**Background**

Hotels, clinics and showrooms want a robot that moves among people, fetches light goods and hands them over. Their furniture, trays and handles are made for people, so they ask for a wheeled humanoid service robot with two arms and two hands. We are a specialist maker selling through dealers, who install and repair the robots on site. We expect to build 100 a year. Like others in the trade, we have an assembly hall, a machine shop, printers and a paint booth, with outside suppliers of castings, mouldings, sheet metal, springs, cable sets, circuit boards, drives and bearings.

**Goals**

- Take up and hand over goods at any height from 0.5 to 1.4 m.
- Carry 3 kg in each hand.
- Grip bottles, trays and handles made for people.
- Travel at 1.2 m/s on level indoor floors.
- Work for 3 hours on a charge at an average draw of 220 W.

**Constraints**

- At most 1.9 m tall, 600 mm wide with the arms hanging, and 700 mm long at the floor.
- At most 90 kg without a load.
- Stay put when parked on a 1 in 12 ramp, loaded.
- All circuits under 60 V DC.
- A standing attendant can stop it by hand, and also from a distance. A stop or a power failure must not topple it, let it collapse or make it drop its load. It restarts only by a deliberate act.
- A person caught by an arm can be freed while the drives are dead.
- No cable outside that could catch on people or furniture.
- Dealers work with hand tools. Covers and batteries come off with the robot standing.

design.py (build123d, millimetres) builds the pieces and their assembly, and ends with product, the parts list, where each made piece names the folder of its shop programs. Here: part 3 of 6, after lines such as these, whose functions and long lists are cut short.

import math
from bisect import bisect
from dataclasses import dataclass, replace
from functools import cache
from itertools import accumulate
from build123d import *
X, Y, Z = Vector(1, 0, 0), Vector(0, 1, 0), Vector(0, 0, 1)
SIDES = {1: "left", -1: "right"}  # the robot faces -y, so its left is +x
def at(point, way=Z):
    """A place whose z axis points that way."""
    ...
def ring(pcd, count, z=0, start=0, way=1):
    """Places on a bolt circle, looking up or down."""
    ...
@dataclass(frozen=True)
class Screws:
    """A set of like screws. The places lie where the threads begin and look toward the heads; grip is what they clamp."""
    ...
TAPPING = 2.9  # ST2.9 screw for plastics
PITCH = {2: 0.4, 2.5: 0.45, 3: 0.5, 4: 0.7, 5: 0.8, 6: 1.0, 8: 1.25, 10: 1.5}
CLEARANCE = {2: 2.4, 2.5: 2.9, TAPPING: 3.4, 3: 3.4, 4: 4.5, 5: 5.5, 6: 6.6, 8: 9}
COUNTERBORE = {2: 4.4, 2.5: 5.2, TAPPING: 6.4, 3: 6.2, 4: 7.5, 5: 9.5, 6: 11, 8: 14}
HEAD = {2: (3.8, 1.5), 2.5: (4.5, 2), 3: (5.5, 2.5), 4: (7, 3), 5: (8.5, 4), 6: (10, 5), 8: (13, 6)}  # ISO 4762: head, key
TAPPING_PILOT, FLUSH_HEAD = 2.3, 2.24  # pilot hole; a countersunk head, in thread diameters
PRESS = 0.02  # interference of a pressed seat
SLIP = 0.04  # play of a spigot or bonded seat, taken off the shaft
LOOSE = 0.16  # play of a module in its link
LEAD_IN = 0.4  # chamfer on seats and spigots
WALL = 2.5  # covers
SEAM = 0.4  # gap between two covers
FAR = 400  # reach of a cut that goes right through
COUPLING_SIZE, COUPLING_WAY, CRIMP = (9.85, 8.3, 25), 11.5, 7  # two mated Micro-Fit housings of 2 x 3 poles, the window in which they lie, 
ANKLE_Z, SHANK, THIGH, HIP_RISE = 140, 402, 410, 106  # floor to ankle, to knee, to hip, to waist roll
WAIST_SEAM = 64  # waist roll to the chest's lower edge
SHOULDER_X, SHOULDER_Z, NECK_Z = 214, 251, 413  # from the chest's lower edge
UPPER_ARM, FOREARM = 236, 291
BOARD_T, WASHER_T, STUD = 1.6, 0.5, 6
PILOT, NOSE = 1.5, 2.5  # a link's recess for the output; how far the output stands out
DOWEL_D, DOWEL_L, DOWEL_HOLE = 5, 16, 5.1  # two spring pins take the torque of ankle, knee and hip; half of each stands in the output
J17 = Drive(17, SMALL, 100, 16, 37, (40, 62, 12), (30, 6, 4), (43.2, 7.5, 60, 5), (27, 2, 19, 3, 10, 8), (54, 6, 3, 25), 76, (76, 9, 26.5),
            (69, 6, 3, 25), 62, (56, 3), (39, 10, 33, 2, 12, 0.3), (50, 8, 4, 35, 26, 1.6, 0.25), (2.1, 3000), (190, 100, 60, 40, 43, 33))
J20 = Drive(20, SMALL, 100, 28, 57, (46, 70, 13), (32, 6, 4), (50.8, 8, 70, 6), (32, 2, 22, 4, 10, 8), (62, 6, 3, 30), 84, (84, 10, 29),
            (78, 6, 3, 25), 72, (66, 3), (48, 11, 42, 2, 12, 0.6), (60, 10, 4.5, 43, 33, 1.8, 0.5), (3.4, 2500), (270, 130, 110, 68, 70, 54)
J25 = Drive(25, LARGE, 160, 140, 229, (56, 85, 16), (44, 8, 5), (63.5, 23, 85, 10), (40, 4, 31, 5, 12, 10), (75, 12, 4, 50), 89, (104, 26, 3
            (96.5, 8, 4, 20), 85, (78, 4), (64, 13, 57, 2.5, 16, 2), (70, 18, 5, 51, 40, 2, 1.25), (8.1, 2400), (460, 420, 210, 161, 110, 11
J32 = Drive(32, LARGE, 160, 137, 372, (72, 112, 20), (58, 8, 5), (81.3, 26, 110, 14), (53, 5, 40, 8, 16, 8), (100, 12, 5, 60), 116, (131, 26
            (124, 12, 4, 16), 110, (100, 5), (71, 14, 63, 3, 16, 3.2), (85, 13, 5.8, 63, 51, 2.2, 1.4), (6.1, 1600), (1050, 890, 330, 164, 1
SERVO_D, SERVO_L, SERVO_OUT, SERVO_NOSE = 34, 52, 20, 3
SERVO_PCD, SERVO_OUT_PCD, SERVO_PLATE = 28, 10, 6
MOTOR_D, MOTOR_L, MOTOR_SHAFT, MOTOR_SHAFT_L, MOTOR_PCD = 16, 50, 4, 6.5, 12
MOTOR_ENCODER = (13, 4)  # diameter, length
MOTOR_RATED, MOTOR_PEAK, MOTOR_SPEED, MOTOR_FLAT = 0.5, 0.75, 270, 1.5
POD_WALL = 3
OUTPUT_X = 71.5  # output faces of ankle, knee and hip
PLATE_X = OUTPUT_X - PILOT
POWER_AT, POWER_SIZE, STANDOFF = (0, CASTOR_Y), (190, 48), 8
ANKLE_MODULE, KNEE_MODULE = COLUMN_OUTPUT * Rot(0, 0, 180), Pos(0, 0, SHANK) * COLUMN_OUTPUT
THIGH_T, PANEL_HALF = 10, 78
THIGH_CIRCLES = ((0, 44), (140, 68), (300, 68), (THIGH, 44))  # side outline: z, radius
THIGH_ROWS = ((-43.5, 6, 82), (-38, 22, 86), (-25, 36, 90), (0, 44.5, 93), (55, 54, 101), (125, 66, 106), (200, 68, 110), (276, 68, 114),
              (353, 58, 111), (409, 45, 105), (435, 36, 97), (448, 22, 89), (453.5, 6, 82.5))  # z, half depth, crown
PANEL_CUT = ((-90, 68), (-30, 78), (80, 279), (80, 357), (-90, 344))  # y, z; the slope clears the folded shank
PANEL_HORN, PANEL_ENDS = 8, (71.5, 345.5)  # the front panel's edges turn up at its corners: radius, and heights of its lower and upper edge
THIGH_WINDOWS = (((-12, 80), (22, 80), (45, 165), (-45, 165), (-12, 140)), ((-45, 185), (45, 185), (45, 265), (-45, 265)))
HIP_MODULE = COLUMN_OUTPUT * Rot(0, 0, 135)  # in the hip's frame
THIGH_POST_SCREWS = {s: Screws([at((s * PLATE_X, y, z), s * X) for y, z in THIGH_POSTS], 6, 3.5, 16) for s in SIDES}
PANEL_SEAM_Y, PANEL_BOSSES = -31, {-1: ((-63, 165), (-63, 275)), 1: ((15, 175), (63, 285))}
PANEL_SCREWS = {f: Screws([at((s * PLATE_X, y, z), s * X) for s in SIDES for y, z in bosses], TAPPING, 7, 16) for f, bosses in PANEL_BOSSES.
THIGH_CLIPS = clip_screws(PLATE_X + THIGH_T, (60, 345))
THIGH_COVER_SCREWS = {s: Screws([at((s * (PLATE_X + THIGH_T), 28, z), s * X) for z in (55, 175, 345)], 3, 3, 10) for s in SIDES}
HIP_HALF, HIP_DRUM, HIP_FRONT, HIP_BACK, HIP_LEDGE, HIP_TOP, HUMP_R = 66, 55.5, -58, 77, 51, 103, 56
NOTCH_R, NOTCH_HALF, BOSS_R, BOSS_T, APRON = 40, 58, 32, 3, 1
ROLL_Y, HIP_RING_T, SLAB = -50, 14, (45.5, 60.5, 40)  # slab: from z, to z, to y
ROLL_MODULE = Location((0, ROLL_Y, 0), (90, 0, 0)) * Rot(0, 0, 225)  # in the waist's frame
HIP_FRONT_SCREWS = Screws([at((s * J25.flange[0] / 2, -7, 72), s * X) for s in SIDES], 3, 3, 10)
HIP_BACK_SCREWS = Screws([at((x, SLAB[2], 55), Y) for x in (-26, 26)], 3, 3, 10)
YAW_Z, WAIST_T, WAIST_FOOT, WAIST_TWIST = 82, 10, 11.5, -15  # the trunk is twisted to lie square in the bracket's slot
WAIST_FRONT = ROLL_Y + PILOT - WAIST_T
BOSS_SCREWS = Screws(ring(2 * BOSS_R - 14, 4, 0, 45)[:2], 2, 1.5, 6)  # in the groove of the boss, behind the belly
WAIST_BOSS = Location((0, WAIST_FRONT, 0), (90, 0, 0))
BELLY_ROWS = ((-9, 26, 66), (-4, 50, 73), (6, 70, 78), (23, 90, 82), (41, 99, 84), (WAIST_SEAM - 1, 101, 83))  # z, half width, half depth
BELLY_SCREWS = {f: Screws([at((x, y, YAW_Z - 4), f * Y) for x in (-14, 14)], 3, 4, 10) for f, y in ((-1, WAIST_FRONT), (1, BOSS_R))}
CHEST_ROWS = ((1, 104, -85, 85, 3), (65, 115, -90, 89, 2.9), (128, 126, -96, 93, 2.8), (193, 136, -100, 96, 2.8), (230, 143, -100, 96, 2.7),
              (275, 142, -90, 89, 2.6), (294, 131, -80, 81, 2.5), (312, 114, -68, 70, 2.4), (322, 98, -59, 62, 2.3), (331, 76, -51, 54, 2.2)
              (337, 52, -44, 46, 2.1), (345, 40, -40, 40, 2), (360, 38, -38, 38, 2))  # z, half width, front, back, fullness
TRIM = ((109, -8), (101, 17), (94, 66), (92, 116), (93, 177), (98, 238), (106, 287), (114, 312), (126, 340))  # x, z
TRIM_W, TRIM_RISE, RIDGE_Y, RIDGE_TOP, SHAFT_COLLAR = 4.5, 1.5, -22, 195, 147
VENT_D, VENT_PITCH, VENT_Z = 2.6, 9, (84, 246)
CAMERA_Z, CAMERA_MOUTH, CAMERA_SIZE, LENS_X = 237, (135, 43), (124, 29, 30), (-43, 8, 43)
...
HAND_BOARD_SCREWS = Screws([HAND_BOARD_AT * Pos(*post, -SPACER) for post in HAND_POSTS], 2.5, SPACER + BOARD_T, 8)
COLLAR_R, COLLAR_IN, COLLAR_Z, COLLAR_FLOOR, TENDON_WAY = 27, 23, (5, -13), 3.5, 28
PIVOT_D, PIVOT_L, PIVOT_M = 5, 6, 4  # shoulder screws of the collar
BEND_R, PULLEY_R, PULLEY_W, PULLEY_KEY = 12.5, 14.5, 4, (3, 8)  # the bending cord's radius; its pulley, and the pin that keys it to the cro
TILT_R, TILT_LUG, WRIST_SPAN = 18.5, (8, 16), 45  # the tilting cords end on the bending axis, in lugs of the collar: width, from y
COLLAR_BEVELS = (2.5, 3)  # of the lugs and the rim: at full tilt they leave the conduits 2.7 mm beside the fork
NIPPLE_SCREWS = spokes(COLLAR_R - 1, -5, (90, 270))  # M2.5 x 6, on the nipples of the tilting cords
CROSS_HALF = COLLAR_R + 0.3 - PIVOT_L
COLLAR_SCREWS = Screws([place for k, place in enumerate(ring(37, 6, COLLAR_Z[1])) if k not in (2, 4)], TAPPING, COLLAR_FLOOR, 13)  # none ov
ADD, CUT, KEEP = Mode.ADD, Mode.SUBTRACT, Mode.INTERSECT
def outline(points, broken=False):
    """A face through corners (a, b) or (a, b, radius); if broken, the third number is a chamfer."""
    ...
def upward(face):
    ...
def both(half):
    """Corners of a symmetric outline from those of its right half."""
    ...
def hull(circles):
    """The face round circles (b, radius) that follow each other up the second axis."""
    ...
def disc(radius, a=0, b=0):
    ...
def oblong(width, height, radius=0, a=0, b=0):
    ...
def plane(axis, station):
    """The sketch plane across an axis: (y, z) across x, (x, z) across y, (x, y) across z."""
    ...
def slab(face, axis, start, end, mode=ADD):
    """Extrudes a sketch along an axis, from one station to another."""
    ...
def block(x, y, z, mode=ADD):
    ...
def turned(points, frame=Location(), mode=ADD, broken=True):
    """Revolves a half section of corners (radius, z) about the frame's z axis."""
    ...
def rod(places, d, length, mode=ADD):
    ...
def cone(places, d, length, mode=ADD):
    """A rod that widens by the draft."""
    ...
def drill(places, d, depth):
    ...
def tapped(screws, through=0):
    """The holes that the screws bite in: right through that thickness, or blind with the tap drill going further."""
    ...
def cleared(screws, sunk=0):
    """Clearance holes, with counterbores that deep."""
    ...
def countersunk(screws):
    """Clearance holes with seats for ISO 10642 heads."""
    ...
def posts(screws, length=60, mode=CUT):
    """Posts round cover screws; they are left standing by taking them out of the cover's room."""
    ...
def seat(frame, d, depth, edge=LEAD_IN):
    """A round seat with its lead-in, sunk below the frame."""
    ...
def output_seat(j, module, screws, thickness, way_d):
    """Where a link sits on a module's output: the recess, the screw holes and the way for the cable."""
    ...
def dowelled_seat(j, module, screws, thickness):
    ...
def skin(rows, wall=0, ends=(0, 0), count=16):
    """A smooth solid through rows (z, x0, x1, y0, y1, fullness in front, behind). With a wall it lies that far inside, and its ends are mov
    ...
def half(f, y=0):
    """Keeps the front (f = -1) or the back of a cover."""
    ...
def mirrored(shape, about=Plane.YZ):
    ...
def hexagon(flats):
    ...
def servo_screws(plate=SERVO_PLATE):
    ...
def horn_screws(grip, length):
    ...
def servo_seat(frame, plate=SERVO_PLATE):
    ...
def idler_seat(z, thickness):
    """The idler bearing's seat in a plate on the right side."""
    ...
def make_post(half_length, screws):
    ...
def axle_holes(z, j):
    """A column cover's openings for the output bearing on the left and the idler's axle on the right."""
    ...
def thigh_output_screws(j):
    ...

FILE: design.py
def make_thigh_plate(s):
    """The left plate takes the outputs of knee and hip, the right one their idler bearings."""
    with BuildPart() as plate:
        slab(hull(THIGH_CIRCLES), "x", s * PLATE_X, s * (PLATE_X + THIGH_T))
        for corners in THIGH_WINDOWS:
            slab(outline([(*p, 10) for p in corners]), "x", -FAR, FAR, CUT)
        if s > 0:
            dowelled_seat(J32, Pos(0, 0, -SHANK) * KNEE_MODULE, thigh_output_screws(J32), THIGH_T)
            dowelled_seat(J25, Pos(0, 0, THIGH) * HIP_MODULE, thigh_output_screws(J25), THIGH_T)
            tapped(THIGH_CLIPS, THIGH_T)
        else:
            for z in (0, THIGH):
                idler_seat(z, THIGH_T)
        for screws in (THIGH_POST_SCREWS[s], *(screws.only(slice(1 - s, 3 - s)) for screws in PANEL_SCREWS.values())):
            cleared(screws, THIGH_T)
        tapped(THIGH_COVER_SCREWS[s], THIGH_T)
    return plate.part


def make_thigh_post():
    return make_post(PLATE_X, THIGH_POST_SCREWS[1])


def make_thigh_panel(f):
    """Front and back close the room between the plates; their lips lap over the plates' edges."""
    grown = lambda by: hull([(z, r + by) for z, r in THIGH_CIRCLES])
    kept, screws = outline(PANEL_CUT), PANEL_SCREWS[f]
    with BuildPart() as room:
        slab(grown(SEAM), "x", -FAR, FAR)
        slab(offset(kept, -3, kind=Kind.INTERSECTION, mode=Mode.PRIVATE), "x", -FAR, FAR, KEEP)
        slab(disc(HIP_DRUM + 5.5, 0, THIGH), "x", -FAR, FAR, CUT)
        drill(screws.places, 13, PLATE_X)
    with BuildPart() as horns:
        slab(oblong(2 * PANEL_HALF, PANEL_ENDS[1] - PANEL_ENDS[0] + 2 * PANEL_HORN + 2, 0, 0, sum(PANEL_ENDS) / 2), "y", -FAR, 0)
        for z, way in zip(PANEL_ENDS, (-1, 1)):
            slab(oblong(2 * PLATE_X, 4 * PANEL_HORN, PANEL_HORN, 0, z + 2 * way * PANEL_HORN), "y", -FAR, 0, CUT)
        slab(grown(SEAM + 3), "x", -FAR, FAR, KEEP)
        slab(grown(SEAM), "x", -FAR, FAR, CUT)
    with BuildPart() as panel:
        slab(grown(SEAM + 3), "x", -PANEL_HALF, PANEL_HALF)
        slab(kept, "x", -FAR, FAR, KEEP)
        slab(disc(HIP_DRUM + 2.5, 0, THIGH), "x", -FAR, FAR, CUT)
        add(room.part, mode=CUT)
        if f < 0:
            add(horns.part)
        half(f, PANEL_SEAM_Y)
        for s in SIDES:
            slab(grown(SEAM), "x", s * PLATE_X, s * FAR, CUT)
        tapped(screws)
    return panel.part


def thigh_skin(wall=0):
    rows = tuple((z, 2 * PANEL_HALF - crown, crown, -depth, depth, 2.6, 2.6) for z, depth, crown in THIGH_ROWS)
    return skin(rows, wall, (2.4 * wall, 2.4 * wall), 30)


@cache
def make_thigh_cover(s):
    if s < 0:
        return mirrored(make_thigh_cover(1))
    screws = THIGH_COVER_SCREWS[1]
    with BuildPart() as room:
        add(thigh_skin(WALL))
        cone(screws.places, COUNTERBORE[screws.m] + 3, 40, CUT)
    with BuildPart() as cover:
        add(thigh_skin())
        add(room.part, mode=CUT)
        block((0, PLATE_X + THIGH_T), (-FAR, FAR), (-FAR, 2 * FAR), CUT)
        cleared(screws)
        cone(screws.heads, COUNTERBORE[screws.m], 40, CUT)
    return cover.part


# ================================================================ hip and waist


def make_hip_block():
    """Two crossed rings on a slab: one for the hip module's flange, one for the roll module's."""
    radius, (z0, z1, back) = J25.flange[0] / 2, SLAB
    x1, y0 = OUTPUT_X - J25.flange[2], ROLL_Y + J25.flange[2]
    x0, roll = x1 - HIP_RING_T, Pos(0, 0, HIP_RISE) * ROLL_MODULE
    with BuildPart() as hip:
        slab(outline([(-radius, z0), (x0, z0, 10.5), (x0, z0 - 15), (x1, z0 - 15), (x1, z1), (-radius, z1)]), "y", y0, back)
        slab(outline([(-radius, -radius, radius - 0.5), (radius, -radius, radius - 0.5), (radius, 16, 20), (back, 34, 8.5), (back, z1), (y0, z1), (y0, z0 + 4.5, 8.5),
                      (-radius + 19, z0 - 5.5, 30), (-radius, 14, 30)]), "x", x0, x1)
        slab(outline([(-radius, radius + 2), (radius, radius + 2), (radius, HIP_RISE + radius, radius - 0.5), (-radius, HIP_RISE + radius, radius - 0.5)]), "y", y0, y0 + HIP_RING_T)
        for module in (HIP_MODULE, roll):
            seat(module * Pos(0, 0, -J25.flange[2]), J25.barrel, HIP_RING_T + 11)
            tapped(J25.mount_screws().on(module))
        tapped(HIP_FRONT_SCREWS)
        tapped(HIP_BACK_SCREWS)
    return hip.part


def hip_body(wall):
    edge = 3 - wall
    with BuildPart() as body:
        slab(oblong(HIP_BACK - HIP_FRONT - 2 * wall, HIP_TOP - HIP_LEDGE - 2 * wall, 0, (HIP_BACK + HIP_FRONT) / 2, (HIP_TOP + HIP_LEDGE) / 2), "x", wall - HIP_HALF, HIP_HALF - wall)
        slab(outline([(-8, 0), (HIP_DRUM - wall - 6, 0), (HIP_BACK - wall, HIP_LEDGE + wall), (-8, HIP_LEDGE + wall)]), "x", wall - HIP_HALF, HIP_HALF - wall)
        slab(disc(HIP_DRUM - wall), "x", wall - HIP_HALF, HIP_HALF - wall)
        slab(oblong(64 - 2 * wall, 20, 0, 0, HIP_LEDGE), "x", wall - HIP_HALF, HIP_HALF - wall)
        if not wall:
            fillet([e for e in body.edges() if abs(abs(e.center().X) - HIP_HALF) < 0.01], edge - 1)
        turned([(0, ROLL_Y), (HUMP_R - wall, ROLL_Y), (HUMP_R - wall, HIP_BACK - wall - 1, 8 - wall), (0, HIP_BACK - wall - 1)], at((0, 0, HIP_RISE), Y), broken=False)
    return body.part


def make_hip_cover(f):
    screws = HIP_FRONT_SCREWS if f < 0 else HIP_BACK_SCREWS
    flank = HIP_RISE - NOTCH_R * math.sqrt(2)
    with BuildPart() as room:
        add(hip_body(WALL))
        posts(screws)
    with BuildPart() as cover:
        add(hip_body(0))
        add(room.part, mode=CUT)
        half(f)
        axle_holes(0, J25)
        cleared(screws, 40)
        if f < 0:
            slab(outline([(0, flank, NOTCH_R), (NOTCH_HALF, HIP_TOP + 2), (NOTCH_HALF, FAR), (-NOTCH_HALF, FAR), (-NOTCH_HALF, HIP_TOP + 2)]), "y", -FAR, ROLL_Y + 4, CUT)
            slab(disc(J25.bearing[1] / 2 + 0.6, 0, HIP_RISE), "y", ROLL_Y + 1, 0, CUT)
    return cover.part


def waist_output_screws():
    return J25.output_screws(3.5, 12)


def yaw_output_screws():
    return J25.output_screws(5, 14)


def make_waist_bracket():
    """From the roll module's output to the yaw module's."""
    top, inner = YAW_Z + PILOT, WAIST_FRONT + WAIST_T
    under = top - WAIST_FOOT
    with BuildPart() as bracket:
        slab(outline([(WAIST_FRONT, -BOSS_R), (inner, -BOSS_R), (inner, under, 8.5), (BOSS_R, under), (BOSS_R, top), (WAIST_FRONT, top)]), "x", -BOSS_R, BOSS_R)
        slab(outline(both([(BOSS_R, -BOSS_R, BOSS_R - 0.5), (BOSS_R, top)])), "y", -FAR, FAR, KEEP)
        slab(outline(both([(BOSS_R, -FAR), (BOSS_R, BOSS_R, 14)])), "z", -FAR, FAR, KEEP)
        output_seat(J25, ROLL_MODULE, waist_output_screws(), WAIST_T, 20)
        output_seat(J25, Pos(0, 0, WAIST_SEAM) * YAW_MODULE, yaw_output_screws(), WAIST_FOOT, 20)
        slab(oblong(CABLE_SLOT + 0.5, 66, 3.2, 0, 33), "y", WAIST_FRONT, inner + 1, CUT)
        for screws in (*BELLY_SCREWS.values(), BOSS_SCREWS.on(WAIST_BOSS)):
            tapped(screws)
    return bracket.part


def make_waist_boss():
    """The ringed cap over the roll joint's screws; under the belly, its apron fills the hip cover's notch."""
    with BuildPart() as boss:
        turned([(BOSS_R - 1, 0), (BOSS_R + 0.5, 0), (BOSS_R + 0.5, -APRON), (NOTCH_R - 1, -APRON), (NOTCH_R - 1, 1.5, 1), (BOSS_R - 1, 1.5)])
        block((-FAR, FAR), (BELLY_ROWS[0][0] + 0.5, FAR), (-FAR, FAR), CUT)
        turned([(0, 0.8), (10, 0.8), (10, 0), (BOSS_R, 0), (BOSS_R, BOSS_T, 1), (BOSS_R - 4, BOSS_T, 1), (BOSS_R - 4, 1.5), (BOSS_R - 10, 1.5), (BOSS_R - 10, BOSS_T, 1),
                (BOSS_R - 13, BOSS_T, 1), (BOSS_R - 13, 2), (0, 2)])
        cleared(BOSS_SCREWS, BOSS_T)
    return boss.part


def make_belly(f):
    """The bowl under the chest; it is open where the hip block swings in it, and hangs on a lug."""
    rows = tuple((z, -width, width, -depth, depth, 3.1, 3.1) for z, width, depth in BELLY_ROWS)
    screws, lug = BELLY_SCREWS[f], WAIST_FRONT if f < 0 else BOSS_R
    with BuildPart() as belly:
        add(skin(rows, count=12))
        add(skin(rows, WALL, (WALL, WALL), 12), mode=CUT)
        with BuildSketch(plane("y", WAIST_FRONT - BOSS_T - 1)):
            Circle(HIP_HALF + 3.5)
            add(oblong(FAR, FAR, 0, 0, FAR / 2 + 24), mode=CUT)
            Circle(HUMP_R + 2)
        extrude(amount=WAIST_FRONT - BOSS_T - 1 - HIP_BACK - 1.5, mode=CUT)
        block((-BOSS_R - 1, BOSS_R + 1), (WAIST_FRONT, BOSS_R), (0, FAR), CUT)
        block((-22, 22), (lug, lug + f * screws.grip), (WAIST_SEAM - 1 - WALL, YAW_Z + 1))
        half(f)
        cleared(screws)
    return belly.part

# ================================================================ chest


def make_chest_floor():
    with BuildPart() as floor:
        slab(oblong(2 * FRAME_X, 2 * FRAME_Y - 4, 6), "z", FLOOR_Z, FLOOR_Z + FLOOR_T)
        seat(YAW_MODULE * Pos(0, 0, -J25.flange[2]), J25.barrel, FLOOR_T)
        tapped(J25.mount_screws().on(YAW_MODULE), FLOOR_T)
        for screws in (*FLOOR_SCREWS.values(), CHEST_SCREWS[1].only(slice(0, 2))):
            tapped(screws)
        tapped(HUB_SCREWS.on(Pos(0, 0, -STANDOFF)), FLOOR_T)
    return floor.part


def make_hub_board():
    with BuildPart() as board:
        slab(oblong(*HUB_SIZE, 3), "z", 0, BOARD_T)
        rod([Pos(0, y, 0) for y in HUB_POSTS], 3.2, BOARD_T, CUT)
    return board.part


def make_chest_side():
    """Both sides are alike; it carries the shoulder pitch module."""
    with BuildPart() as side:
        slab(outline(both([(FRAME_Y, FLOOR_Z - 2, 3), (FRAME_Y, SHOULDER_Z - 8, 20), (TOP_HALF, FRAME_TOP, 6)])), "x", FRAME_X, FRAME_X + FRAME_T)
        slab(oblong(68, 88, 12, 0, 140), "x", 0, FAR, CUT)
        seat(PITCH_MODULE[1] * Pos(0, 0, -J20.flange[2]), J20.body, FRAME_T)
        tapped(J20.mount_screws().on(PITCH_MODULE[1]), FRAME_T)
        for screws in (FLOOR_SCREWS[1], TOP_SCREWS[1]):
            cleared(screws, FRAME_T)
        for f in (-1, 1):
            tapped(PANEL_FIXINGS[f].only(slice(0, 2)))
        for turn in (1, -1):
            tapped(replace(INSERT_SCREWS[1], places=[Pos(0, (turn - 1) * p.position.Y, 0) * p for p in INSERT_SCREWS[1].places]), FRAME_T)
    return side.part


def make_chest_top():
    with BuildPart() as top:
        slab(oblong(2 * FRAME_X, 2 * TOP_HALF, 6), "z", FRAME_TOP - TOP_T, FRAME_TOP)
        servo_seat(NECK_SERVO, TOP_T)
        drill([Pos(NECK_WAY, 0, FRAME_TOP)], 12, TOP_T)  # the head's cables
        for screws in (*TOP_SCREWS.values(), CHEST_SCREWS[1].only(slice(2, 4))):
            tapped(screws)
    return top.part


def make_chest_panel(f):
    """The front panel carries camera, loudspeaker and sockets; the rear one computer and fan."""
    low, high = (PORTS_Z + 3, CAMERA_Z + 16) if f < 0 else (PANEL_EARS[0] - 8, PANEL_EARS[1] + 8)
    edge = [(PANEL_X[f], low, 4)]
    for z in PANEL_EARS:
        edge += [(PANEL_X[f], z - 6, 1), (FRAME_X + FRAME_T, z - 6, 2), (FRAME_X + FRAME_T, z + 6, 2), (PANEL_X[f], z + 6, 1)]
    if f > 0:
        edge = [(FRAME_X + FRAME_T, PANEL_EARS[0] - 6, 2), *edge[3:-2], (FRAME_X + FRAME_T, PANEL_EARS[1] + 6, 2)]
    else:
        edge.append((PANEL_X[f], high, 4))
    with BuildPart() as panel:
        slab(outline(both(edge)), "y", f * FRAME_Y, f * (FRAME_Y + PANEL_T))
        cleared(PANEL_FIXINGS[f])
        if f < 0:
            for screws in (*FRONT_UNITS.values(), CHEST_SCREWS[f]):
                cleared(screws)
            for z in (CAMERA_Z, SPEAKER_Z, PORTS_Z + 11):
                slab(oblong(22, 10, 4, 0, z), "y", -FAR, 0, CUT)  # for the plugs
        else:
            cleared(COMPUTER_SCREWS)
            cleared(FAN_SCREWS)
            slab(disc(27, 0, COMPUTER_Z), "y", 0, FAR, CUT)
    return panel.part


def front_unit(name, size, z, radius):
    """The case of a bought unit on the front panel, with its two threads."""
    width, height, depth = size
    slab(oblong(width, height, radius, 0, z), "y", -FRAME_Y - PANEL_T, -FRAME_Y - PANEL_T - depth)
    drill(FRONT_UNITS[name].places, 3, 6)
    return -FRAME_Y - PANEL_T - depth


def make_depth_camera():
    with BuildPart() as camera:
        face = front_unit("camera", CAMERA_SIZE, CAMERA_Z, 14)
        for x in LENS_X:
            turned([(4.5, 0), (9.5, 0), (8.5, -1.5), (6, -1.5)], at((x, face, CAMERA_Z), -Y), CUT)
        for x in LENS_X[::2]:
            slab(oblong(21, 20, 3, x, CAMERA_Z), "y", face, face + 0.6, CUT)
        drill([at((-7, face, CAMERA_Z), -Y)], 3.5, 1)
    return camera.part


def make_loudspeaker():
    with BuildPart() as speaker:
        face = front_unit("speaker", SPEAKER_SIZE, SPEAKER_Z, 8)
        for s in SIDES:
            slab(oblong(44, 15, 7, s * 25, SPEAKER_Z), "y", face, face + 1, CUT)
    return speaker.part


def make_service_ports():
    """Ethernet between two pairs of USB sockets."""
    with BuildPart() as ports:
        face = front_unit("ports", PORTS_SIZE, PORTS_Z, 3)
        slab(oblong(16, 14, 0, 0, PORTS_Z), "y", face, face + 12, CUT)
        for s in SIDES:
            for z in (-5, 5):
                slab(oblong(13, 5.5, 0, s * 27, PORTS_Z + z), "y", face, face + 9, CUT)
    return ports.part


def make_computer():
    width, height, depth = COMPUTER_SIZE
    with BuildPart() as computer:
        slab(oblong(width, height, 3, 0, COMPUTER_Z), "y", FRAME_Y - depth, FRAME_Y)
        for k in range(-3, 4):
            block((6 * k - 1.8, 6 * k + 1.8), (FRAME_Y - 16, FRAME_Y), (0, FAR), CUT)  # fins in the fan's air
        drill(COMPUTER_SCREWS.places, 3, 8)
        drill(FAN_SCREWS.places, 3, 8)
    return computer.part


def make_fan():
    across, thick = FAN_SIZE
    frame = at((0, FRAME_Y + PANEL_T, COMPUTER_Z), Y)
    with BuildPart() as fan:
        slab(oblong(across, across, 4, 0, COMPUTER_Z), "y", FRAME_Y + PANEL_T, FRAME_Y + PANEL_T + thick)
        rod([frame], across - 3, thick, CUT)
        rod([frame], 26, thick - 1)
        with Locations(*(frame * Rot(0, 0, 45 * k) * Pos(20.5, 0, thick / 2) * Rot(40, 0, 0) for k in range(8))):
            Box(17, 13, 0.9)
        cleared(FAN_SCREWS)
    return fan.part


def chest_rows():
    return tuple((z, -width, width, front, back, n, n) for z, width, front, back, n in CHEST_ROWS)


def chest_skin(wall=0):
    return skin(chest_rows(), wall, (-1, -1) if wall > 0 else (0, 0), 28)


def flank(shift):
    """All that lies outside the trim line, seen from the front."""
    line = Edge.make_spline([Vector(x + shift, z) for x, z in TRIM])
    corners = [line @ 1, Vector(FAR, TRIM[-1][1]), Vector(FAR, TRIM[0][1]), line @ 0]
    return upward(Face(Wire([line, *(Edge.make_line(a, b) for a, b in zip(corners, corners[1:]))])))


def mouth(z, outer, inner, y0, y1, radius):
    """A window that narrows inward."""
    loft([plane("y", y) * oblong(*size, min(radius, size[1] / 2 - 0.5), 0, z) for y, size in ((y0, outer), (y1, inner))], mode=CUT)
    slab(oblong(*inner, min(radius, inner[1] / 2 - 0.5), 0, z), "y", y1, 0, CUT)


def make_chest_shell(f):
    screws, panel = CHEST_SCREWS[f], -FRAME_Y - PANEL_T
    faces = [panel - size[2] - SEAM for size in (CAMERA_SIZE, SPEAKER_SIZE, PORTS_SIZE)]
    buttons = ((BACK_STOP, 22.3, 35), (BACK_RELEASE, 19.3, 28), (BACK_KEY, 19.3, 28))  # panel hole, flat land
    with BuildPart() as room:
        add(chest_skin(WALL + 1))
        if f < 0:
            drill(screws.places, 9, 60)
            for z, (width, height), face in zip((CAMERA_Z, SPEAKER_Z, PORTS_Z), (CAMERA_MOUTH, SPEAKER_MOUTH, PORTS_MOUTH), faces):
                slab(oblong(width + 2, height + 4, 9, 0, z), "y", -FAR, face, CUT)
        else:
            posts(screws)
            for place, _, land in buttons:
                rod([place * Pos(0, 0, -POD_WALL)], land + 2 * WALL, 20, CUT)
    with BuildPart() as shell:
        add(chest_skin())
        add(room.part, mode=CUT)
        half(f)
        for s in SIDES:
            slab(flank(0) if s > 0 else flank(0).mirror(Plane.YZ), "y", -FAR, FAR, CUT)
        if f < 0:
            tapped(screws)
            with BuildPart(mode=CUT):
                slab(outline(both(SHIELD)), "y", -FAR, -70)
                add(Pos(0, SHIELD_DEPTH, 0) * chest_skin(), mode=CUT)
            mouth(CAMERA_Z, (CAMERA_MOUTH[0] + 4, CAMERA_MOUTH[1] + 2), (CAMERA_SIZE[0] - 5, CAMERA_SIZE[1] - 1), -101, faces[0] - 1, 30)
            for s in SIDES:
                width, height = SPEAKER_MOUTH
                slab(outline([(s * 1.5, SPEAKER_Z - height / 2, 1), (s * width / 2, SPEAKER_Z - height / 2, 9), (s * width / 2, SPEAKER_Z + height / 2, 9), (s * 1.5, SPEAKER_Z + height / 2, 1)]), "y", -FAR, 0, CUT)
            loft([plane("y", y) * oblong(PORTS_MOUTH[0] - less, PORTS_MOUTH[1] - less, 10 - less / 2, 0, PORTS_Z) for y, less in ((-92, -3), (-85, 9))], mode=CUT)
            for x, width in ((0, 2 * PORTS_BAR - 2), *((s * (PORTS_BAR + 12), 22) for s in SIDES)):
                slab(oblong(width, 30, 2, x, PORTS_Z), "y", -90, 0, CUT)
        else:
            cleared(screws, 60)
            for place, hole, land in buttons:
                rod([place * Pos(0, 0, -POD_WALL)], land, POD_WALL)
                rod([place], land, 20, CUT)
                drill([place * Pos(0, 0, -POD_WALL)], land - 3, 10)
                drill([place], hole, POD_WALL)
            for k in range(-3, 4):  # the fan's louvres
                slab(oblong(64, 4, 1.9, 0, COMPUTER_Z + 8 * k), "y", 0, FAR, CUT)
    return shell.part


def trim_x(z):
    (x0, z0), (x1, z1) = next((a, b) for a, b in zip(TRIM, TRIM[1:]) if b[1] >= z)
    return x0 + (x1 - x0) * (z - z0) / (z1 - z0)


def vent_holes():
    """The perforated field behind the front trim: it is widest two thirds of the way up."""
    low, high = VENT_Z
    rows = [low + k * VENT_PITCH / 2 for k in range(int(2 * (high - low) / VENT_PITCH) + 1)]
    width = lambda z: 3 + 17 * min((z - low) / 110, (high - z) / 50, 1)
    return [at((trim_x(z) + TRIM_W + 4 + x, -FAR / 4, z), Y) for k, z in enumerate(rows) for x in range(3 * (k % 2), 21, 6) if x < width(z)]


@cache
def make_side_insert(s):
    """The flank of the chest, with its raised trim, its ridge and a collar round the shoulder's shaft."""
    if s < 0:
        return mirrored(make_side_insert(1))
    with BuildPart() as room:
        add(chest_skin(WALL))
        posts(INSERT_SCREWS[1])
    with BuildPart() as field:
        slab(flank(TRIM_W), "y", -FAR / 2, FAR / 2)
        slab(outline([(RIDGE_Y - 2, -20), (RIDGE_Y + 2, -20), (RIDGE_Y + 2, RIDGE_TOP, 1.9), (RIDGE_Y - 2, RIDGE_TOP, 1.9)]), "x", 0, FAR, CUT)
        add(chest_skin(), mode=CUT)
    with BuildPart() as insert:
        add(chest_skin(-TRIM_RISE))
        slab(flank(SEAM), "y", -FAR, FAR, KEEP)
        add(field.part, mode=CUT)
        turned([(0, -12), (SHAFT_D / 2 + 9, -12), (SHAFT_D / 2 + 3.5, 0), (0, 0)], at((SHAFT_COLLAR, 0, SHOULDER_Z), X))
        add(room.part, mode=CUT)
        rod([at((0, 0, SHOULDER_Z), X)], SHAFT_D + 3, FAR, CUT)
        cleared(INSERT_SCREWS[1], 60)
        rod(vent_holes(), VENT_D, FAR / 4 + RIDGE_Y - 4, CUT)
    return insert.part


# ================================================================ neck and head


def neck_horn_screws():
    return horn_screws(NECK_FOOT[1] - FRAME_TOP + TOP_T - SERVO_NOSE, 20)


def make_neck_post():
    z0, z1 = NECK_FOOT
    x1 = NECK_PLATE_X + SERVO_PLATE
    with BuildPart() as post:
        slab(outline(both([(NECK_HALF, z0), (NECK_HALF, NECK_Z + NECK_HALF, NECK_HALF - 0.5)])), "x", NECK_PLATE_X, x1)
        slab(outline([(x1, -NECK_HALF), (x1, NECK_HALF), (-13, NECK_HALF, 8), (-13, -NECK_HALF, 8)]), "z", z0, z1)
        drill_top = NECK_SERVO * Pos(0, 0, SERVO_NOSE)
        rod([drill_top], SERVO_OUT, z0 - drill_top.position.Z)
        cleared(neck_horn_screws().on(NECK_SERVO))
        servo_seat(Pos(0, 0, NECK_Z) * NOD_SERVO)
        for screws in SLEEVE_SCREWS.values():
            tapped(screws)
    return post.part


def make_neck_sleeve(f):
    """It ends in a ball round the nodding axis."""
    bottom, top = SLEEVE[0][1], SLEEVE[-1][1]
    with BuildPart() as room:
        turned([(0, bottom), *((r - WALL, *rest) for r, *rest in SLEEVE), (0, top)], broken=False)
        posts(SLEEVE_SCREWS[f])
    with BuildPart() as neck:
        turned([(0, bottom), *SLEEVE, (0, top)], broken=False)
        add(room.part, mode=CUT)
        half(f)
        cleared(SLEEVE_SCREWS[f], 30)
    return neck.part


def head_horn_screws():
    return horn_screws(HEAD_PLATE_X + SERVO_PLATE - NECK_PLATE_X - SERVO_NOSE - 2, 16)


def make_head_bracket():
    z0, z1, width, length = HEAD_ARM
    x1, nose = HEAD_PLATE_X + SERVO_PLATE, NECK_PLATE_X + SERVO_NOSE
    with BuildPart() as bracket:
        slab(outline(both([(11, -11, 10.5), (11, z0, 9), (length, z0), (length, z1)])), "x", HEAD_PLATE_X, x1)
        slab(outline([(x1, -length), (x1, length), (-width, length), (-width, -length)]), "z", z0, z1)
        rod([at((nose, 0, 0), X)], SERVO_OUT, HEAD_PLATE_X - nose)
        cleared(head_horn_screws().on(NOD_SERVO), 2)
        tapped(HEAD_SCREWS)
        tapped(DISPLAY_SCREWS)
    return bracket.part


def make_display():
    """Face display with the head's camera above it."""
    width, height, depth = DISPLAY_SIZE
    back = -HEAD_ARM[3]
    with BuildPart() as display:
        slab(oblong(width, height, 6, 0, DISPLAY_Z), "y", back, back - depth)
        slab(oblong(width - 8, 54, 2, 0, DISPLAY_Z - 11), "y", back - depth, back - depth + 0.5, CUT)
        rod([at((0, back - depth, 98), -Y)], 13, 6)
        cleared(DISPLAY_SCREWS, depth)
    return display.part


def head_skin(wall=0):
    rows = tuple((z, -width, width, front, back, 2.3, 2.2) for z, width, front, back in HEAD_ROWS)
    return skin(rows, wall, (wall * 1.6, wall) if wall > 0 else (0.9 * wall, 0.9 * wall), 26)


def ahead_of(edge, mode):
    slab(outline([*edge, (-FAR, edge[-1][1]), (-FAR, edge[0][1])]), "x", -FAR, FAR, mode)


def neck_way():
    """Room for the neck while the head nods."""
    radius = NECK_BALL + 1.5
    loft([plane("z", z) * oblong(2 * radius, 2 * reach, radius - 0.1) for z, reach in ((-40, 68), (13, 47))], mode=CUT)


def make_visor():
    with BuildPart() as visor:
        add(head_skin())
        add(head_skin(2), mode=CUT)
        ahead_of(VISOR_EDGE, KEEP)
    return visor.part


def rim_bosses():
    rod([place * Pos(0, 0, -30) for place in RIM_SCREWS.places], 11, 120, CUT)


def make_head_rim():
    with BuildPart() as room:
        add(head_skin(4))
        rim_bosses()
    with BuildPart() as rim:
        add(head_skin(-RIM_RISE))
        add(room.part, mode=CUT)
        ahead_of(RIM_EDGE, KEEP)
        ahead_of(VISOR_EDGE, CUT)
        neck_way()
        drill([place * Pos(0, 0, 3) for place in RIM_SCREWS.places], TAPPING_PILOT, 13)
    return rim.part


def make_head_shell():
    with BuildPart() as room:
        add(head_skin(WALL))
        rim_bosses()
        posts(HEAD_SCREWS)
    with BuildPart() as shell:
        add(head_skin())
        add(room.part, mode=CUT)
        ahead_of(RIM_EDGE, CUT)
        neck_way()
        block((-NECK_BALL - 1, NECK_BALL + 1), (-FAR, 0), (-FAR, 0), CUT)
        cleared(HEAD_SCREWS, 60)
        cleared(RIM_SCREWS, 80)
        drill(RIM_SCREWS.places, CLEARANCE[TAPPING], 5)
    return shell.part


# ================================================================ arm


def shaft_screws():
    """They clamp yoke and shaft to the pitch module's output, face to face: 33 kN hold 90 N m by friction alone, and 220 N m of bending."""
    return J20.output_screws(43, 50)


def make_shoulder_shaft():
    """In the pitch module's frame: a thick tube that is centred on the output, and centres the yoke."""
    (pilot, deep), recess, outer, bore = SHAFT_PILOT, (J20.bearing[0] + SLIP) / 2, SHAFT_D / 2, SHAFT_BORE / 2
    with BuildPart() as shaft:
        turned([(bore, 0), (recess, 0), (recess, -PILOT, LEAD_IN), (outer, -PILOT), (outer, SHAFT_L, 2 * LEAD_IN), (pilot / 2, SHAFT_L, LEAD_IN),
                (pilot / 2, SHAFT_L - deep - 0.5), (bore, SHAFT_L - deep - 0.5)])
        cleared(shaft_screws())
        rod(SHAFT_DOWELS, DOWEL_HOLE, DOWEL_L, CUT)
    return shaft.part


def make_shoulder_yoke():
    """A ring for the roll module's flange on a hollow stub; it is turned over for the right arm. Its screws are driven through the empty ring."""
    radius, back, (pilot, long) = J20.flange[0] / 2, SHOULDER_SLOT[0] - 1, SHAFT_PILOT
    front, pad = SHOULDER_MODULE.position.Y + J20.flange[2], at((-PAD_X, 0, 0), -X)
    pitch, spigot = Pos(-SHOULDER_X, 0, -SHOULDER_Z) * PITCH_MODULE[1], (pilot - SLIP) / 2
    with BuildPart() as yoke:
        with BuildSketch(plane("y", back)) as face:
            Circle(radius)
            Rectangle(PAD_X, SHAFT_D, align=(Align.MAX, Align.CENTER))
            fillet([v for v in face.vertices() if -PAD_X + 1 < v.X < 0], 12)
        extrude(amount=back - front)
        block((-PAD_X, -radius - 0.5), (-back, front), (-SHAFT_D / 2, SHAFT_D / 2))
        turned([(0, 0), ((SHAFT_D - SLIP) / 2, 0), ((SHAFT_D - SLIP) / 2, STUB_L), (spigot, STUB_L), (spigot, STUB_L + long, LEAD_IN), (0, STUB_L + long)], pad)
        seat(SHOULDER_MODULE * Pos(0, 0, -J20.flange[2]), J20.body, back - front)
        rod([pad * Pos(0, 0, -14)], SHAFT_BORE, 40, CUT)
        slab(disc(5, -J20.body / 2 - 0.5, 0), "y", front, back, CUT)  # the bus runs back beside the motor
        tapped(J20.mount_screws().on(SHOULDER_MODULE))
        cleared(shaft_screws().on(pitch), PAD_X + radius + 2)
        rod([pitch * place for place in SHAFT_DOWELS], DOWEL_HOLE, DOWEL_L + 0.5, CUT)
    return yoke.part


def crank_screws():
    return J20.output_screws(3.5, 10).on(Rot(0, 0, CRANK_TURN))


def twist_screws():
    return J17.output_screws(9.5, 16)


def coupling_window(z):
    return oblong(COUPLING_WAY, COUPLING_SIZE[2] + 4, 2.6, 0, z)


def make_shoulder_crank():
    """From the roll module's output, round its bearing, to the upper-arm twist."""
    with BuildPart() as crank:
        slab(outline(CRANK), "x", -CRANK_R, CRANK_R)
        with BuildSketch(plane("y", FAR / 2)) as face:
            Circle(CRANK_R)
            add(oblong(2 * CRANK_HALF, 80, 0, 0, -40))
            fillet([v for v in face.vertices() if -20 < v.Y < -1], 8)
        extrude(amount=FAR, mode=KEEP)
        output_seat(J20, SHOULDER_MODULE, crank_screws(), -CRANK[0][0] + SHOULDER_MODULE.position.Y + PILOT, 12.5)
        output_seat(J17, TWIST_MODULE, twist_screws(), CRANK[5][1] - TWIST_Z + PILOT, 12.5)
        slab(oblong(CABLE_SLOT, 80, 0, 0, -40), "y", -FAR, 0, CUT)
        slab(coupling_window(CRANK_COUPLING[1]), "y", -FAR, CRANK[6][0], CUT)
        for screws in SHOULDER_SCREWS.values():
            tapped(screws)
    return crank.part


@cache
def make_shoulder_shell(s, f):
    """The ball is slotted over its top, where the shaft travels as the arm is raised."""
    if s < 0:
        return mirrored(make_shoulder_shell(1, f))
    rows = tuple((z, -width, width, *rest) for z, width, *rest in SHOULDER_ROWS)
    (wide, inner, outer), screws = SHOULDER_SLOT, SHOULDER_SCREWS[f]
    with BuildPart() as room:
        add(skin(rows, WALL, (-1, WALL + 0.5)))
        posts(screws)
    with BuildPart() as shell:
        add(skin(rows))
        add(room.part, mode=CUT)
        half(f)
        for low, x0, x1 in ((inner, -FAR, -20), (outer, -20, FAR)):
            slab(oblong(2 * wide + 2.5, FAR, 4, -1.25, low + FAR / 2), "x", x0, x1, CUT)
        cleared(screws, 30)
    return shell.part


def link_screws():
    return J17.back_screws(LINK_FOOT, 30)


def make_upper_arm_link():
    """From the twist module's cap to a ring for the elbow module's flange."""
    x1, radius, top = ELBOW_X - J17.flange[2], J17.flange[0] / 2, TWIST_Z - J17.seat
    elbow, foot = Pos(0, 0, -UPPER_ARM) * ELBOW_MODULE, top - LINK_FOOT
    with BuildPart() as link:
        rod([Pos(0, 0, foot)], J17.body, LINK_FOOT)
        with BuildSketch(plane("x", x1)) as side:
            with Locations((0, -UPPER_ARM)):
                Circle(radius)
            add(outline(both([(LINK_NECK, -UPPER_ARM), (LINK_NECK, foot - 30, 20), (20, foot - 14, 8), (20, foot, 8.5), (29, foot), (29, foot + 1)])))
            fillet([v for v in side.vertices() if abs(abs(v.X) - LINK_NECK) < 0.01 and v.Y < -190], 8)
        extrude(amount=-LINK_T)
        seat(Pos(0, 0, top), J17.bell, J17.length - J17.seat + 0.5)
        cleared(link_screws().on(TWIST_MODULE))
        drill([TWIST_MODULE * Pos(LINK_WAY[0], 0, -J17.seat)], LINK_WAY[1], LINK_FOOT)
        seat(elbow * Pos(0, 0, -J17.flange[2]), J17.body, LINK_T)
        tapped(J17.mount_screws().on(elbow), LINK_T)
    return link.part


def upper_arm_body(wall):
    rows = tuple((*row, row[-1]) for row in ARM_ROWS)
    with BuildPart() as body:
        add(skin(rows, wall, (0, -1)))
        slab(outline([(x - wall * (x < 10), z + wall * (z > -200), *(r + wall for r in rest)) for x, z, *rest in SCOOP]), "y", -FAR, FAR, CUT)
        turned([(0, BARREL_DOME + wall), (14, BARREL_DOME + wall, 100 - wall), (BARREL_R - wall, BARREL_DOME + 7 + wall, 15 - wall), (BARREL_R - wall, BARREL_END + wall), (0, BARREL_END + wall)],
               at((0, 0, -UPPER_ARM), X), broken=False)
    return body.part


@cache
def make_upper_arm_shell(s, f):
    """Scooped outside for the elbow's cheek and in front for the bent forearm."""
    if s < 0:
        return mirrored(make_upper_arm_shell(1, f))
    with BuildPart() as room:
        add(upper_arm_body(WALL))
        posts(ARM_SCREWS[f])
    with BuildPart() as shell:
        add(upper_arm_body(0))
        add(room.part, mode=CUT)
        half(f)
        cleared(ARM_SCREWS[f], 10)
    return shell.part


def make_elbow_ring():
    """In the elbow module's frame. It hides the flange's screws; its skirt is screwed on under the arm's shells."""
    barrel, seam, end = (J17.barrel + LOOSE) / 2, BARREL_END + SEAM - ELBOW_X, ELBOW_RING_END - ELBOW_X
    skirt, foot, bearing = ELBOW_RING_SCREWS.heads[0].position, 0.3 - J17.flange[2], J17.bearing[1] / 2 + 0.4
    outer = math.hypot(skirt.X, skirt.Y)
    with BuildPart() as cover:
        turned([(barrel, foot), (outer, foot), (outer, seam), (BARREL_R - 0.5, seam), (BARREL_R - 0.5, end, 2), (bearing, end), (bearing, end - 1.7), (barrel, end - 1.7)])
        cleared(ELBOW_RING_SCREWS)
    return cover.part


# ================================================================ forearm


def elbow_screws():
    return J17.output_screws(4.5, 12)


def elbow_foot_screws():
    """Five of the module's six: the sixth would lie under the cheek."""
    screws = J17.back_screws(ELBOW_FOOT - PRONATION_Z - J17.seat - 3.3, 25).on(PRONATION_MODULE)
    return replace(screws, places=[place for place in screws.places if place.position.X < CUFF_X])


def make_elbow_bracket():
    """From the elbow's output to the cap of the forearm twist."""
    x0, under = ELBOW_X - PILOT, PRONATION_Z + J17.seat
    x1 = x0 + CHEEK_ARM_T
    with BuildPart() as bracket:
        slab(outline(both([(CHEEK_ARM_R, ELBOW_FOOT), (CHEEK_ARM_R, CHEEK_ARM_R, CHEEK_ARM_R - 0.5)])), "x", x0, x1)
        slab(Rot(0, 0, -90) * outline(both([(CHEEK_ARM_R, x1), (CHEEK_ARM_R, x0 + 3.5, 8.5), (FOOT_FLAT, 17, 5), (FOOT_FLAT, -18, 8), (12, -FOOT_R, 12)])), "z", under, ELBOW_FOOT)
        output_seat(J17, ELBOW_MODULE, elbow_screws(), CHEEK_ARM_T, 12.5)
        seat(at((0, 0, under), -Z), J17.bell, J17.length - J17.seat + 0.5)
        rod([Pos(0, 0, under)], 40, ELBOW_FOOT - under, CUT)
        cleared(elbow_foot_screws(), 4)
        slab(oblong(CABLE_SLOT, 60, 2.9, 0, -28), "x", 15, FAR, CUT)
        slab(coupling_window(CHEEK_COUPLING[1]), "x", x0, x1, CUT)
        for screws in CUFF_SIDE_SCREWS.values():
            tapped(screws)
    return bracket.part


def make_cuff(f):
    """Covers the elbow's cheek and the forearm twist; it is turned round for the right arm."""
    rows = tuple((z, x0, x1, -depth, depth, n, n) for z, x0, x1, depth, n in CUFF_ROWS)
    barrel = lambda x, z, r: outline([(-FAR, z), (x, z, r), (x, FAR), (-FAR, FAR)])
    with BuildPart() as room:
        add(skin(rows, WALL, (-1, WALL + 0.5), 18))
        slab(barrel(CUFF_X - 0.5, CUFF_Z - WALL, 0), "y", -FAR, FAR, CUT)
        posts(CUFF_SCREWS[f])
        posts(CUFF_SIDE_SCREWS[f])
    with BuildPart() as rim:
        slab(barrel(CUFF_X + CUFF_RIM[0], CUFF_Z - CUFF_RIM[0], 8), "y", -FAR, FAR)
        add(skin(rows, CUFF_RIM[1], (0, CUFF_RIM[1]), 18), mode=CUT)
    with BuildPart() as cuff:
        add(skin(rows, count=18))
        add(rim.part, mode=CUT)
        add(room.part, mode=CUT)
        slab(barrel(CUFF_X, CUFF_Z, 0), "y", -FAR, FAR, CUT)
        half(f)
        cleared(CUFF_SCREWS[f], 15)
        cleared(CUFF_SIDE_SCREWS[f], 5)
    return cuff.part


def spine_screws():
    """Five of the output's six; each lies outside the spine's channel, so a straight driver reaches it."""
    screws = J17.output_screws(BAND_FLOOR - PILOT + SPINE_FOOT, 16).on(PRONATION_MODULE)
    return replace(screws, places=[place for place in screws.places if place.position.X < RIB_X])


def band_screw():
    """The sixth goes in before the spine: it holds the band, and its head clocks the spine."""
    screws = J17.output_screws(BAND_FLOOR - PILOT, 10).on(PRONATION_MODULE)
    return replace(screws, places=[place for place in screws.places if place.position.X > RIB_X])


def make_forearm_band():
    """Turns with the forearm and carries its shell."""
    (top, bottom), inside, floor, recess = BAND_Z, J17.flange[0] / 2 + 1, PRONATION_Z + PILOT, (J17.bearing[0] + SLIP) / 2
    with BuildPart() as band:
        turned([(BAND_WAY / 2, PRONATION_Z), (recess, PRONATION_Z), (recess, floor, LEAD_IN), (inside, floor), (inside, top, LEAD_IN), (BAND_R, top, LEAD_IN), (BAND_R, bottom, LEAD_IN),
                (BAND_SPIGOT, bottom), (BAND_SPIGOT, SPINE_Z, 1), (BAND_WAY / 2, SPINE_Z)])
        cleared(spine_screws())
        cleared(band_screw())
        for screws in FOREARM_SCREWS.values():
            tapped(screws, BAND_SPIGOT - inside + 0.5)
    return band.part


def motor_screws():
    return Screws(ring(MOTOR_PCD, 2, 0, 45), 2, SPINE_T, 8, True)


def tilt_seats():
    """Where the two tilting conduits begin in the spine's lugs, looking down."""
    return [at((DRIVE_X + DRUM_CORD, end * LUG_Y, LUG_Z[0]), -Z) for end in (1, -1)]

def make_forearm_spine():
    """A channel round six finger motors and two wrist servos. It ends in the wrist's fork, which is cranked back to the forearm's axis."""
    foot, (wide, narrow), (upper, lower) = SPINE_Z - SPINE_FOOT, SPINE_WAIST, SERVO_ROWS
    rib, over = SERVO_ROOM + SPINE_T, lambda corners: [(a, h - FOREARM, *rest) for a, h, *rest in corners]
    cheek = [(-EYE_R, -EYE_R, EYE_R - 0.2), (EYE_R, -EYE_R, EYE_R - 0.2), (EYE_R, 20, 8), (SPINE_X, 30, 6), (LUG_X, 38, 3), (LUG_X, EAR_TOP), (DRIVE_X, EAR_TOP), (DRIVE_X, STEM_TOP), (-EYE_R, STEM_TOP)]
    with BuildPart() as spine:
        with BuildSketch(plane("x", RIB_X)):
            add(outline(both([(SPINE_HALF, foot), (SPINE_HALF, wide - 1, 9), (rib, narrow - 1, 9), (rib, lower)])))
            add(outline(both([(rib, lower + 1), (rib, lower - 10, 10), (STEM_HALF, lower - 17.5, 4.2), (STEM_HALF, lower - 24)])))
        extrude(amount=SPINE_X - RIB_X)
        slab(outline(over(cheek)), "y", -STEM_HALF, STEM_HALF)
        slab(outline([(SPINE_X, -SPINE_HALF), (SPINE_X, SPINE_HALF), (-SPINE_X, SPINE_HALF, 14), (-SPINE_X, -SPINE_HALF, 14)]), "z", foot, SPINE_Z)
        for s in SIDES:
            block((SPINE_X, LUG_X), (s * LUG_Y - LUG_W / 2, s * LUG_Y + LUG_W / 2), LUG_Z)
        slab(outline(both([(SPINE_HALF - SPINE_T, foot, 6.2), (SPINE_HALF - SPINE_T, wide, 6.2), (SERVO_ROOM, narrow, 6.2), (SERVO_ROOM, lower - SERVO_ROOM, SERVO_ROOM - 0.1)])), "x", RIB_X, DRIVE_X, CUT)
        slab(outline(both(over([(FORK_GAP / 2, -2 * EYE_R), *FORK_FLARE]))), "x", -FAR, FAR, CUT)
        block((SPINE_X, LUG_X), (-FORK_FLARE[-1][0], FORK_FLARE[-1][0]), (BAR_RISE - FOREARM, EAR_TOP - FOREARM), CUT)
        for x, h, d in ((0, 0, WRIST_PIN), (*GUIDE_AT, WRIST_PIN), (0, BAR_RISE, BAR_D)):
            rod([at((x, -STEM_HALF, h - FOREARM), Y)], d - PRESS, 2 * STEM_HALF, CUT)
        cleared(spine_screws())
        rod(band_screw().heads, HEAD[4][0] + 0.2, 4.5, CUT)
        drill([Pos(0, 0, SPINE_Z)], SPINE_WAY, SPINE_FOOT)
        for motor in FINGER_MOTORS:
            rod([motor], 6.5, SPINE_T, CUT)
            countersunk(motor_screws().on(motor))
        for servo in WRIST_SERVOS:
            for place, width in ((servo, SERVO_OUT + 1), *((screw, CLEARANCE[2.5]) for screw in servo_screws().on(servo).places)):
                slab(oblong(width, width + SERVO_SLIDE, width / 2, place.position.Y, place.position.Z + SERVO_SLIDE / 2), "x", DRIVE_X, SPINE_X, CUT)
        drill(tilt_seats(), WRIST_CONDUIT_D + 0.1, SEAT_DEPTH)
        drill(tilt_seats(), WRIST_CORD_D + 0.3, LUG_Z[1] - LUG_Z[0])
        tapped(BLOCK_SCREWS, SPINE_T)
        tapped(HAND_BOARD_SCREWS, 2 * SPINE_T)
    return spine.part


def make_conduit_bar():
    """Pressed through the fork's cheeks: a sheave of the bending cord turns on its middle, and the tilting conduits end in its arms."""
    seats = [at((BAR_D / 2, 0, s * BAR_SEATS), X) for s in SIDES]
    with BuildPart() as bar:
        turned([(0, -BAR_L / 2), (BAR_D / 2, -BAR_L / 2, 0.5), (BAR_D / 2, BAR_L / 2, 0.5), (0, BAR_L / 2)])
        drill(seats, WRIST_CONDUIT_D + 0.1, SEAT_DEPTH)
        drill(seats, WRIST_CORD_D + 0.3, BAR_D)
    return bar.part


def make_sheave(axle, start, end, groove):
    """It turns greased on its axle, and its hub keeps it in place between the fork's cheeks."""
    bore, hub, floor = (axle + 0.05) / 2, axle / 2 + 1.5, GUIDE_R - WRIST_CORD_D / 2
    (low, high), (near, far) = ((groove - width / 2, groove + width / 2) for width in (GUIDE_W, GUIDE_GROOVE))
    tail = [(hub, high), (hub, end, 0.3)] if end > high + 0.01 else []
    with BuildPart() as sheave:
        turned([(bore, start), (hub, start, 0.3), (hub, low), (GUIDE_RIM, low, 0.2), (GUIDE_RIM, near), (floor, near), (floor, far), (GUIDE_RIM, far), (GUIDE_RIM, high, 0.2), *tail, (bore, end)])
    return sheave.part


def conduit_seats(motor):
    """Where the two conduits of a motor's loop end in the tendon block, looking down."""
    _, y, z = motor.position
    return [at((DRIVE_X + SPOOL_CORD, y + end * BLOCK_SEATS[z], BLOCK_FOOT[0]), -Z) for end in (1, -1)]


def make_tendon_block():
    """Bears the outer journals of the six spools, so that the motors' shafts take little but torque; its foot seats the conduits."""
    (x0, x1), (bottom, top) = BLOCK_PLATE, BLOCK_FOOT
    with BuildPart() as bearer:
        slab(outline(both([(BLOCK_HALF, bottom), (BLOCK_HALF, BLOCK_TOP, 6)])), "x", x0, x1)
        block((SPINE_X, x0), (-BLOCK_HALF, BLOCK_HALF), BLOCK_FOOT)
        for motor in FINGER_MOTORS:
            rod([motor * Pos(0, 0, x0 - DRIVE_X)], JOURNAL_D + 0.02, x1 - x0, CUT)
            drill(conduit_seats(motor), CONDUIT_D + 0.1, SEAT_DEPTH)
            drill(conduit_seats(motor), TENDON_D + 0.2, top - bottom)
        cleared(BLOCK_SCREWS)
    return bearer.part


def make_motor_case():
    """Backstop, planetary gear, motor and encoder."""
    (encoder, long), shaft = MOTOR_ENCODER, MOTOR_SHAFT / 2 + 0.03
    with BuildPart() as motor:
        turned([(0, -MOTOR_L), (encoder / 2, -MOTOR_L, 1), (encoder / 2, long - MOTOR_L), (MOTOR_D / 2, long - MOTOR_L, 0.5), (MOTOR_D / 2, 0), (3.2, 0), (3.2, 1), (shaft, 1), (shaft, -6), (0, -6)])
        drill(motor_screws().places, 2, 6)
    return motor.part


def make_motor_shaft():
    with BuildPart() as shaft:
        turned([(0, -5.9), (MOTOR_SHAFT / 2 - 0.01, -5.9), (MOTOR_SHAFT / 2 - 0.01, MOTOR_SHAFT_L, 0.2), (0, MOTOR_SHAFT_L)])
        block((MOTOR_FLAT, MOTOR_SHAFT), (-MOTOR_SHAFT, MOTOR_SHAFT), (SPOOL_HUB[1] - 0.2, FAR), CUT)
    return shaft.part


def spool_end():
    return BLOCK_PLATE[1] - DRIVE_X


def pinch_floor(pinch):
    _, hole, station = pinch
    return station - hole / 2


def pinch_seat(pinch, top):
    """The tap drill ends flat, level with the floor of the cords' hole, and the thread stops 0.8 mm above it."""
    m, floor = pinch[0], pinch_floor(pinch)
    drill([Pos(0, 0, top)], m - PITCH[m], top - floor)
    drill([Pos(0, 0, top)], m, top - floor - 0.8)


def d_bore():
    return (disc(MOTOR_SHAFT / 2) & oblong(2 * MOTOR_SHAFT, 2 * MOTOR_SHAFT, 0, MOTOR_FLAT + 0.01 - MOTOR_SHAFT)).face()


def make_spool():
    """In the motor's frame. Its broached D-bore takes the torque from the shaft's flat.
    Both ends of the loop are wound on its neck, drawn tight through the cross hole, pinched on its floor and knotted beyond it."""
    (z0, z1), (low, high), (hub, mouth), end = SPOOL_SPAN, SPOOL_NECK, SPOOL_HUB, spool_end()
    neck, journal = SPOOL_R - TENDON_D / 2, (JOURNAL_D - SLIP) / 2
    with BuildPart() as spool:
        turned([(0, mouth), (hub / 2, mouth, 0.2), (hub / 2, z0), (4.5, z0, 0.3), (4.5, low), (neck, low), (neck, high), (4.5, high), (4.5, z1), (journal, z1), (journal, end, 0.3), (0, end)])
        rod([Pos(0, 0, mouth)], 2 * MOTOR_FLAT, SPOOL_BORE - mouth, CUT)  # the broach's pilot, with room for its chips
        slab(d_bore(), "z", mouth, MOTOR_SHAFT_L + 0.2, CUT)
        rod([at((0, -5, SPOOL_CORD), Y)], SPOOL_PINCH[1], 10, CUT)
        pinch_seat(SPOOL_PINCH, end)
        drill([SET_SCREW * Pos(0, 0, 1)], 2, 5)
    return spool.part


def drum_screws():
    return horn_screws(DRUM_L, 14)


def make_wrist_drum():
    """Both ends of its loop go into a radial hole, and are pinched under the middle screw."""
    z0, z1, radius, groove = SERVO_NOSE, SERVO_NOSE + DRUM_L, DRUM_D / 2, WINDING_R - WRIST_CORD_D / 2
    low, high = DRUM_CORD - DRUM_GROOVE / 2, DRUM_CORD + DRUM_GROOVE / 2
    with BuildPart() as pulley:
        turned([(0, z0), (radius, z0, 0.3), (radius, low), (groove, low), (groove, high), (radius, high), (radius, z1, 0.3), (0, z1)])
        cleared(drum_screws())
        drill([at((-radius, 0, DRUM_PINCH[2]), -X)], DRUM_PINCH[1], radius + 2)
        pinch_seat(DRUM_PINCH, z1)
    return pulley.part


def make_hand_board():
    with BuildPart() as board:
        slab(oblong(*HAND_BOARD, 3), "z", 0, BOARD_T)
        rod([Pos(*post, 0) for post in HAND_POSTS], 2.7, BOARD_T, CUT)
    return board.part


def make_forearm_shell(f):
    """In two halves, so that motors, board and tendons are reached with the hand on."""
    (_, top), (_, knee, bend), (waist, band), *_, (_, mouth_z) = FOREARM_PROFILE
    seat_r, mouth_r = BAND_SPIGOT + 0.15, waist - WALL
    with BuildPart() as room:
        turned([(0, top), (seat_r, top), (seat_r, knee, bend - WALL), (mouth_r, band), (mouth_r, mouth_z), (0, mouth_z)], broken=False)
        rod([place * Pos(0, 0, -FAR / 2) for place in FOREARM_TIES.places], 10, FAR, CUT)
    with BuildPart() as shell:
        turned([(0, top), *FOREARM_PROFILE, (0, mouth_z)], broken=False)
        add(room.part, mode=CUT)
        half(f)
        countersunk(FOREARM_SCREWS[f])
        if f < 0:
            tapped(FOREARM_TIES)
        else:
            rod(FOREARM_TIES.places, 7, 1)  # these lands meet the front half
            cleared(FOREARM_TIES, 30)
    return shell.part


# ================================================================ wrist and hand


def make_wrist_cross():
    """The bending pulley lies in its window."""
    key, x = PULLEY_KEY
    with BuildPart() as cross:
        slab(oblong(2 * CROSS_HALF, FORK_GAP - 0.1, 0), "z", -5, 5)
        slab(oblong(2 * PULLEY_R + PULLEY_W, PULLEY_W + 0.1, PULLEY_W / 2), "z", -5, 5, CUT)
        rod([at((0, -5, 0), Y)], WRIST_PIN + 0.05, 10, CUT)
        rod([at((x, -5, 0), Y)], key - PRESS, 10, CUT)
        tapped(Screws([at((s * CROSS_HALF, 0, 0), s * X) for s in SIDES], PIVOT_M, 0, 5), 6)
    return cross.part


def make_wrist_pulley():
    """It keeps the bending cord's lever and length the same at every angle; a nipple on the cord's middle sits in the hole through its groove."""
    (key, x), half_width, groove = PULLEY_KEY, PULLEY_W / 2, BEND_R - WRIST_CORD_D / 2
    with BuildPart() as pulley:
        turned([((WRIST_PIN + 0.05) / 2, -half_width), (PULLEY_R, -half_width, 0.3), (PULLEY_R, -1), (groove, -1), (groove, 1), (PULLEY_R, 1), (PULLEY_R, half_width, 0.3), ((WRIST_PIN + 0.05) / 2, half_width)])
        rod([Pos(x, 0, -half_width)], key + 0.02, PULLEY_W, CUT)
        rod([Pos(0, -groove + 0.4, -half_width)], 3.1, PULLEY_W, CUT)
    return pulley.part


def make_pivot_screw():
    with BuildPart() as screw:
        turned([(0, -PIVOT_L - 5), (PIVOT_M / 2, -PIVOT_L - 5, 0.4), (PIVOT_M / 2, -PIVOT_L), (PIVOT_D / 2 - 0.02, -PIVOT_L), (PIVOT_D / 2 - 0.02, 0), (4, 0), (4, 2.5, 0.4), (0, 2.5)])
        slab(hexagon(2.5), "z", 0.7, 2.5, CUT)
    return screw.part


def make_wrist_collar():
    (top, bottom), (width, inner) = COLLAR_Z, TILT_LUG
    floor, anchors = bottom + COLLAR_FLOOR, [Pos(0, s * TILT_R, bottom) for s in SIDES]
    with BuildPart() as collar:
        turned([(TENDON_WAY / 2, bottom), (COLLAR_R, bottom, 0.5), (COLLAR_R, top, 0.5), (COLLAR_IN, top, COLLAR_BEVELS[1]), (COLLAR_IN, 0), (inner, 0, COLLAR_BEVELS[0]), (inner, floor), (TENDON_WAY / 2, floor)])
        with BuildSketch(plane("z", floor)) as pockets:
            Circle(COLLAR_IN)
            Rectangle(width, FAR, mode=CUT)
            fillet(pockets.vertices().filter_by(lambda v: abs(v.X) < width), 3.2)
        extrude(amount=-floor, mode=CUT)
        rod([at((-FAR / 2, 0, 0), X)], PIVOT_D + 0.02, FAR, CUT)
        cleared(COLLAR_SCREWS)
        rod(anchors, WRIST_CORD_D + 0.3, -bottom, CUT)
        rod(anchors, 3.2, 9.5, CUT)  # the tilting cords' nipples
        drill([place * Pos(0, 0, 1) for place in NIPPLE_SCREWS], 2.5, COLLAR_R - TILT_R)
    return collar.part
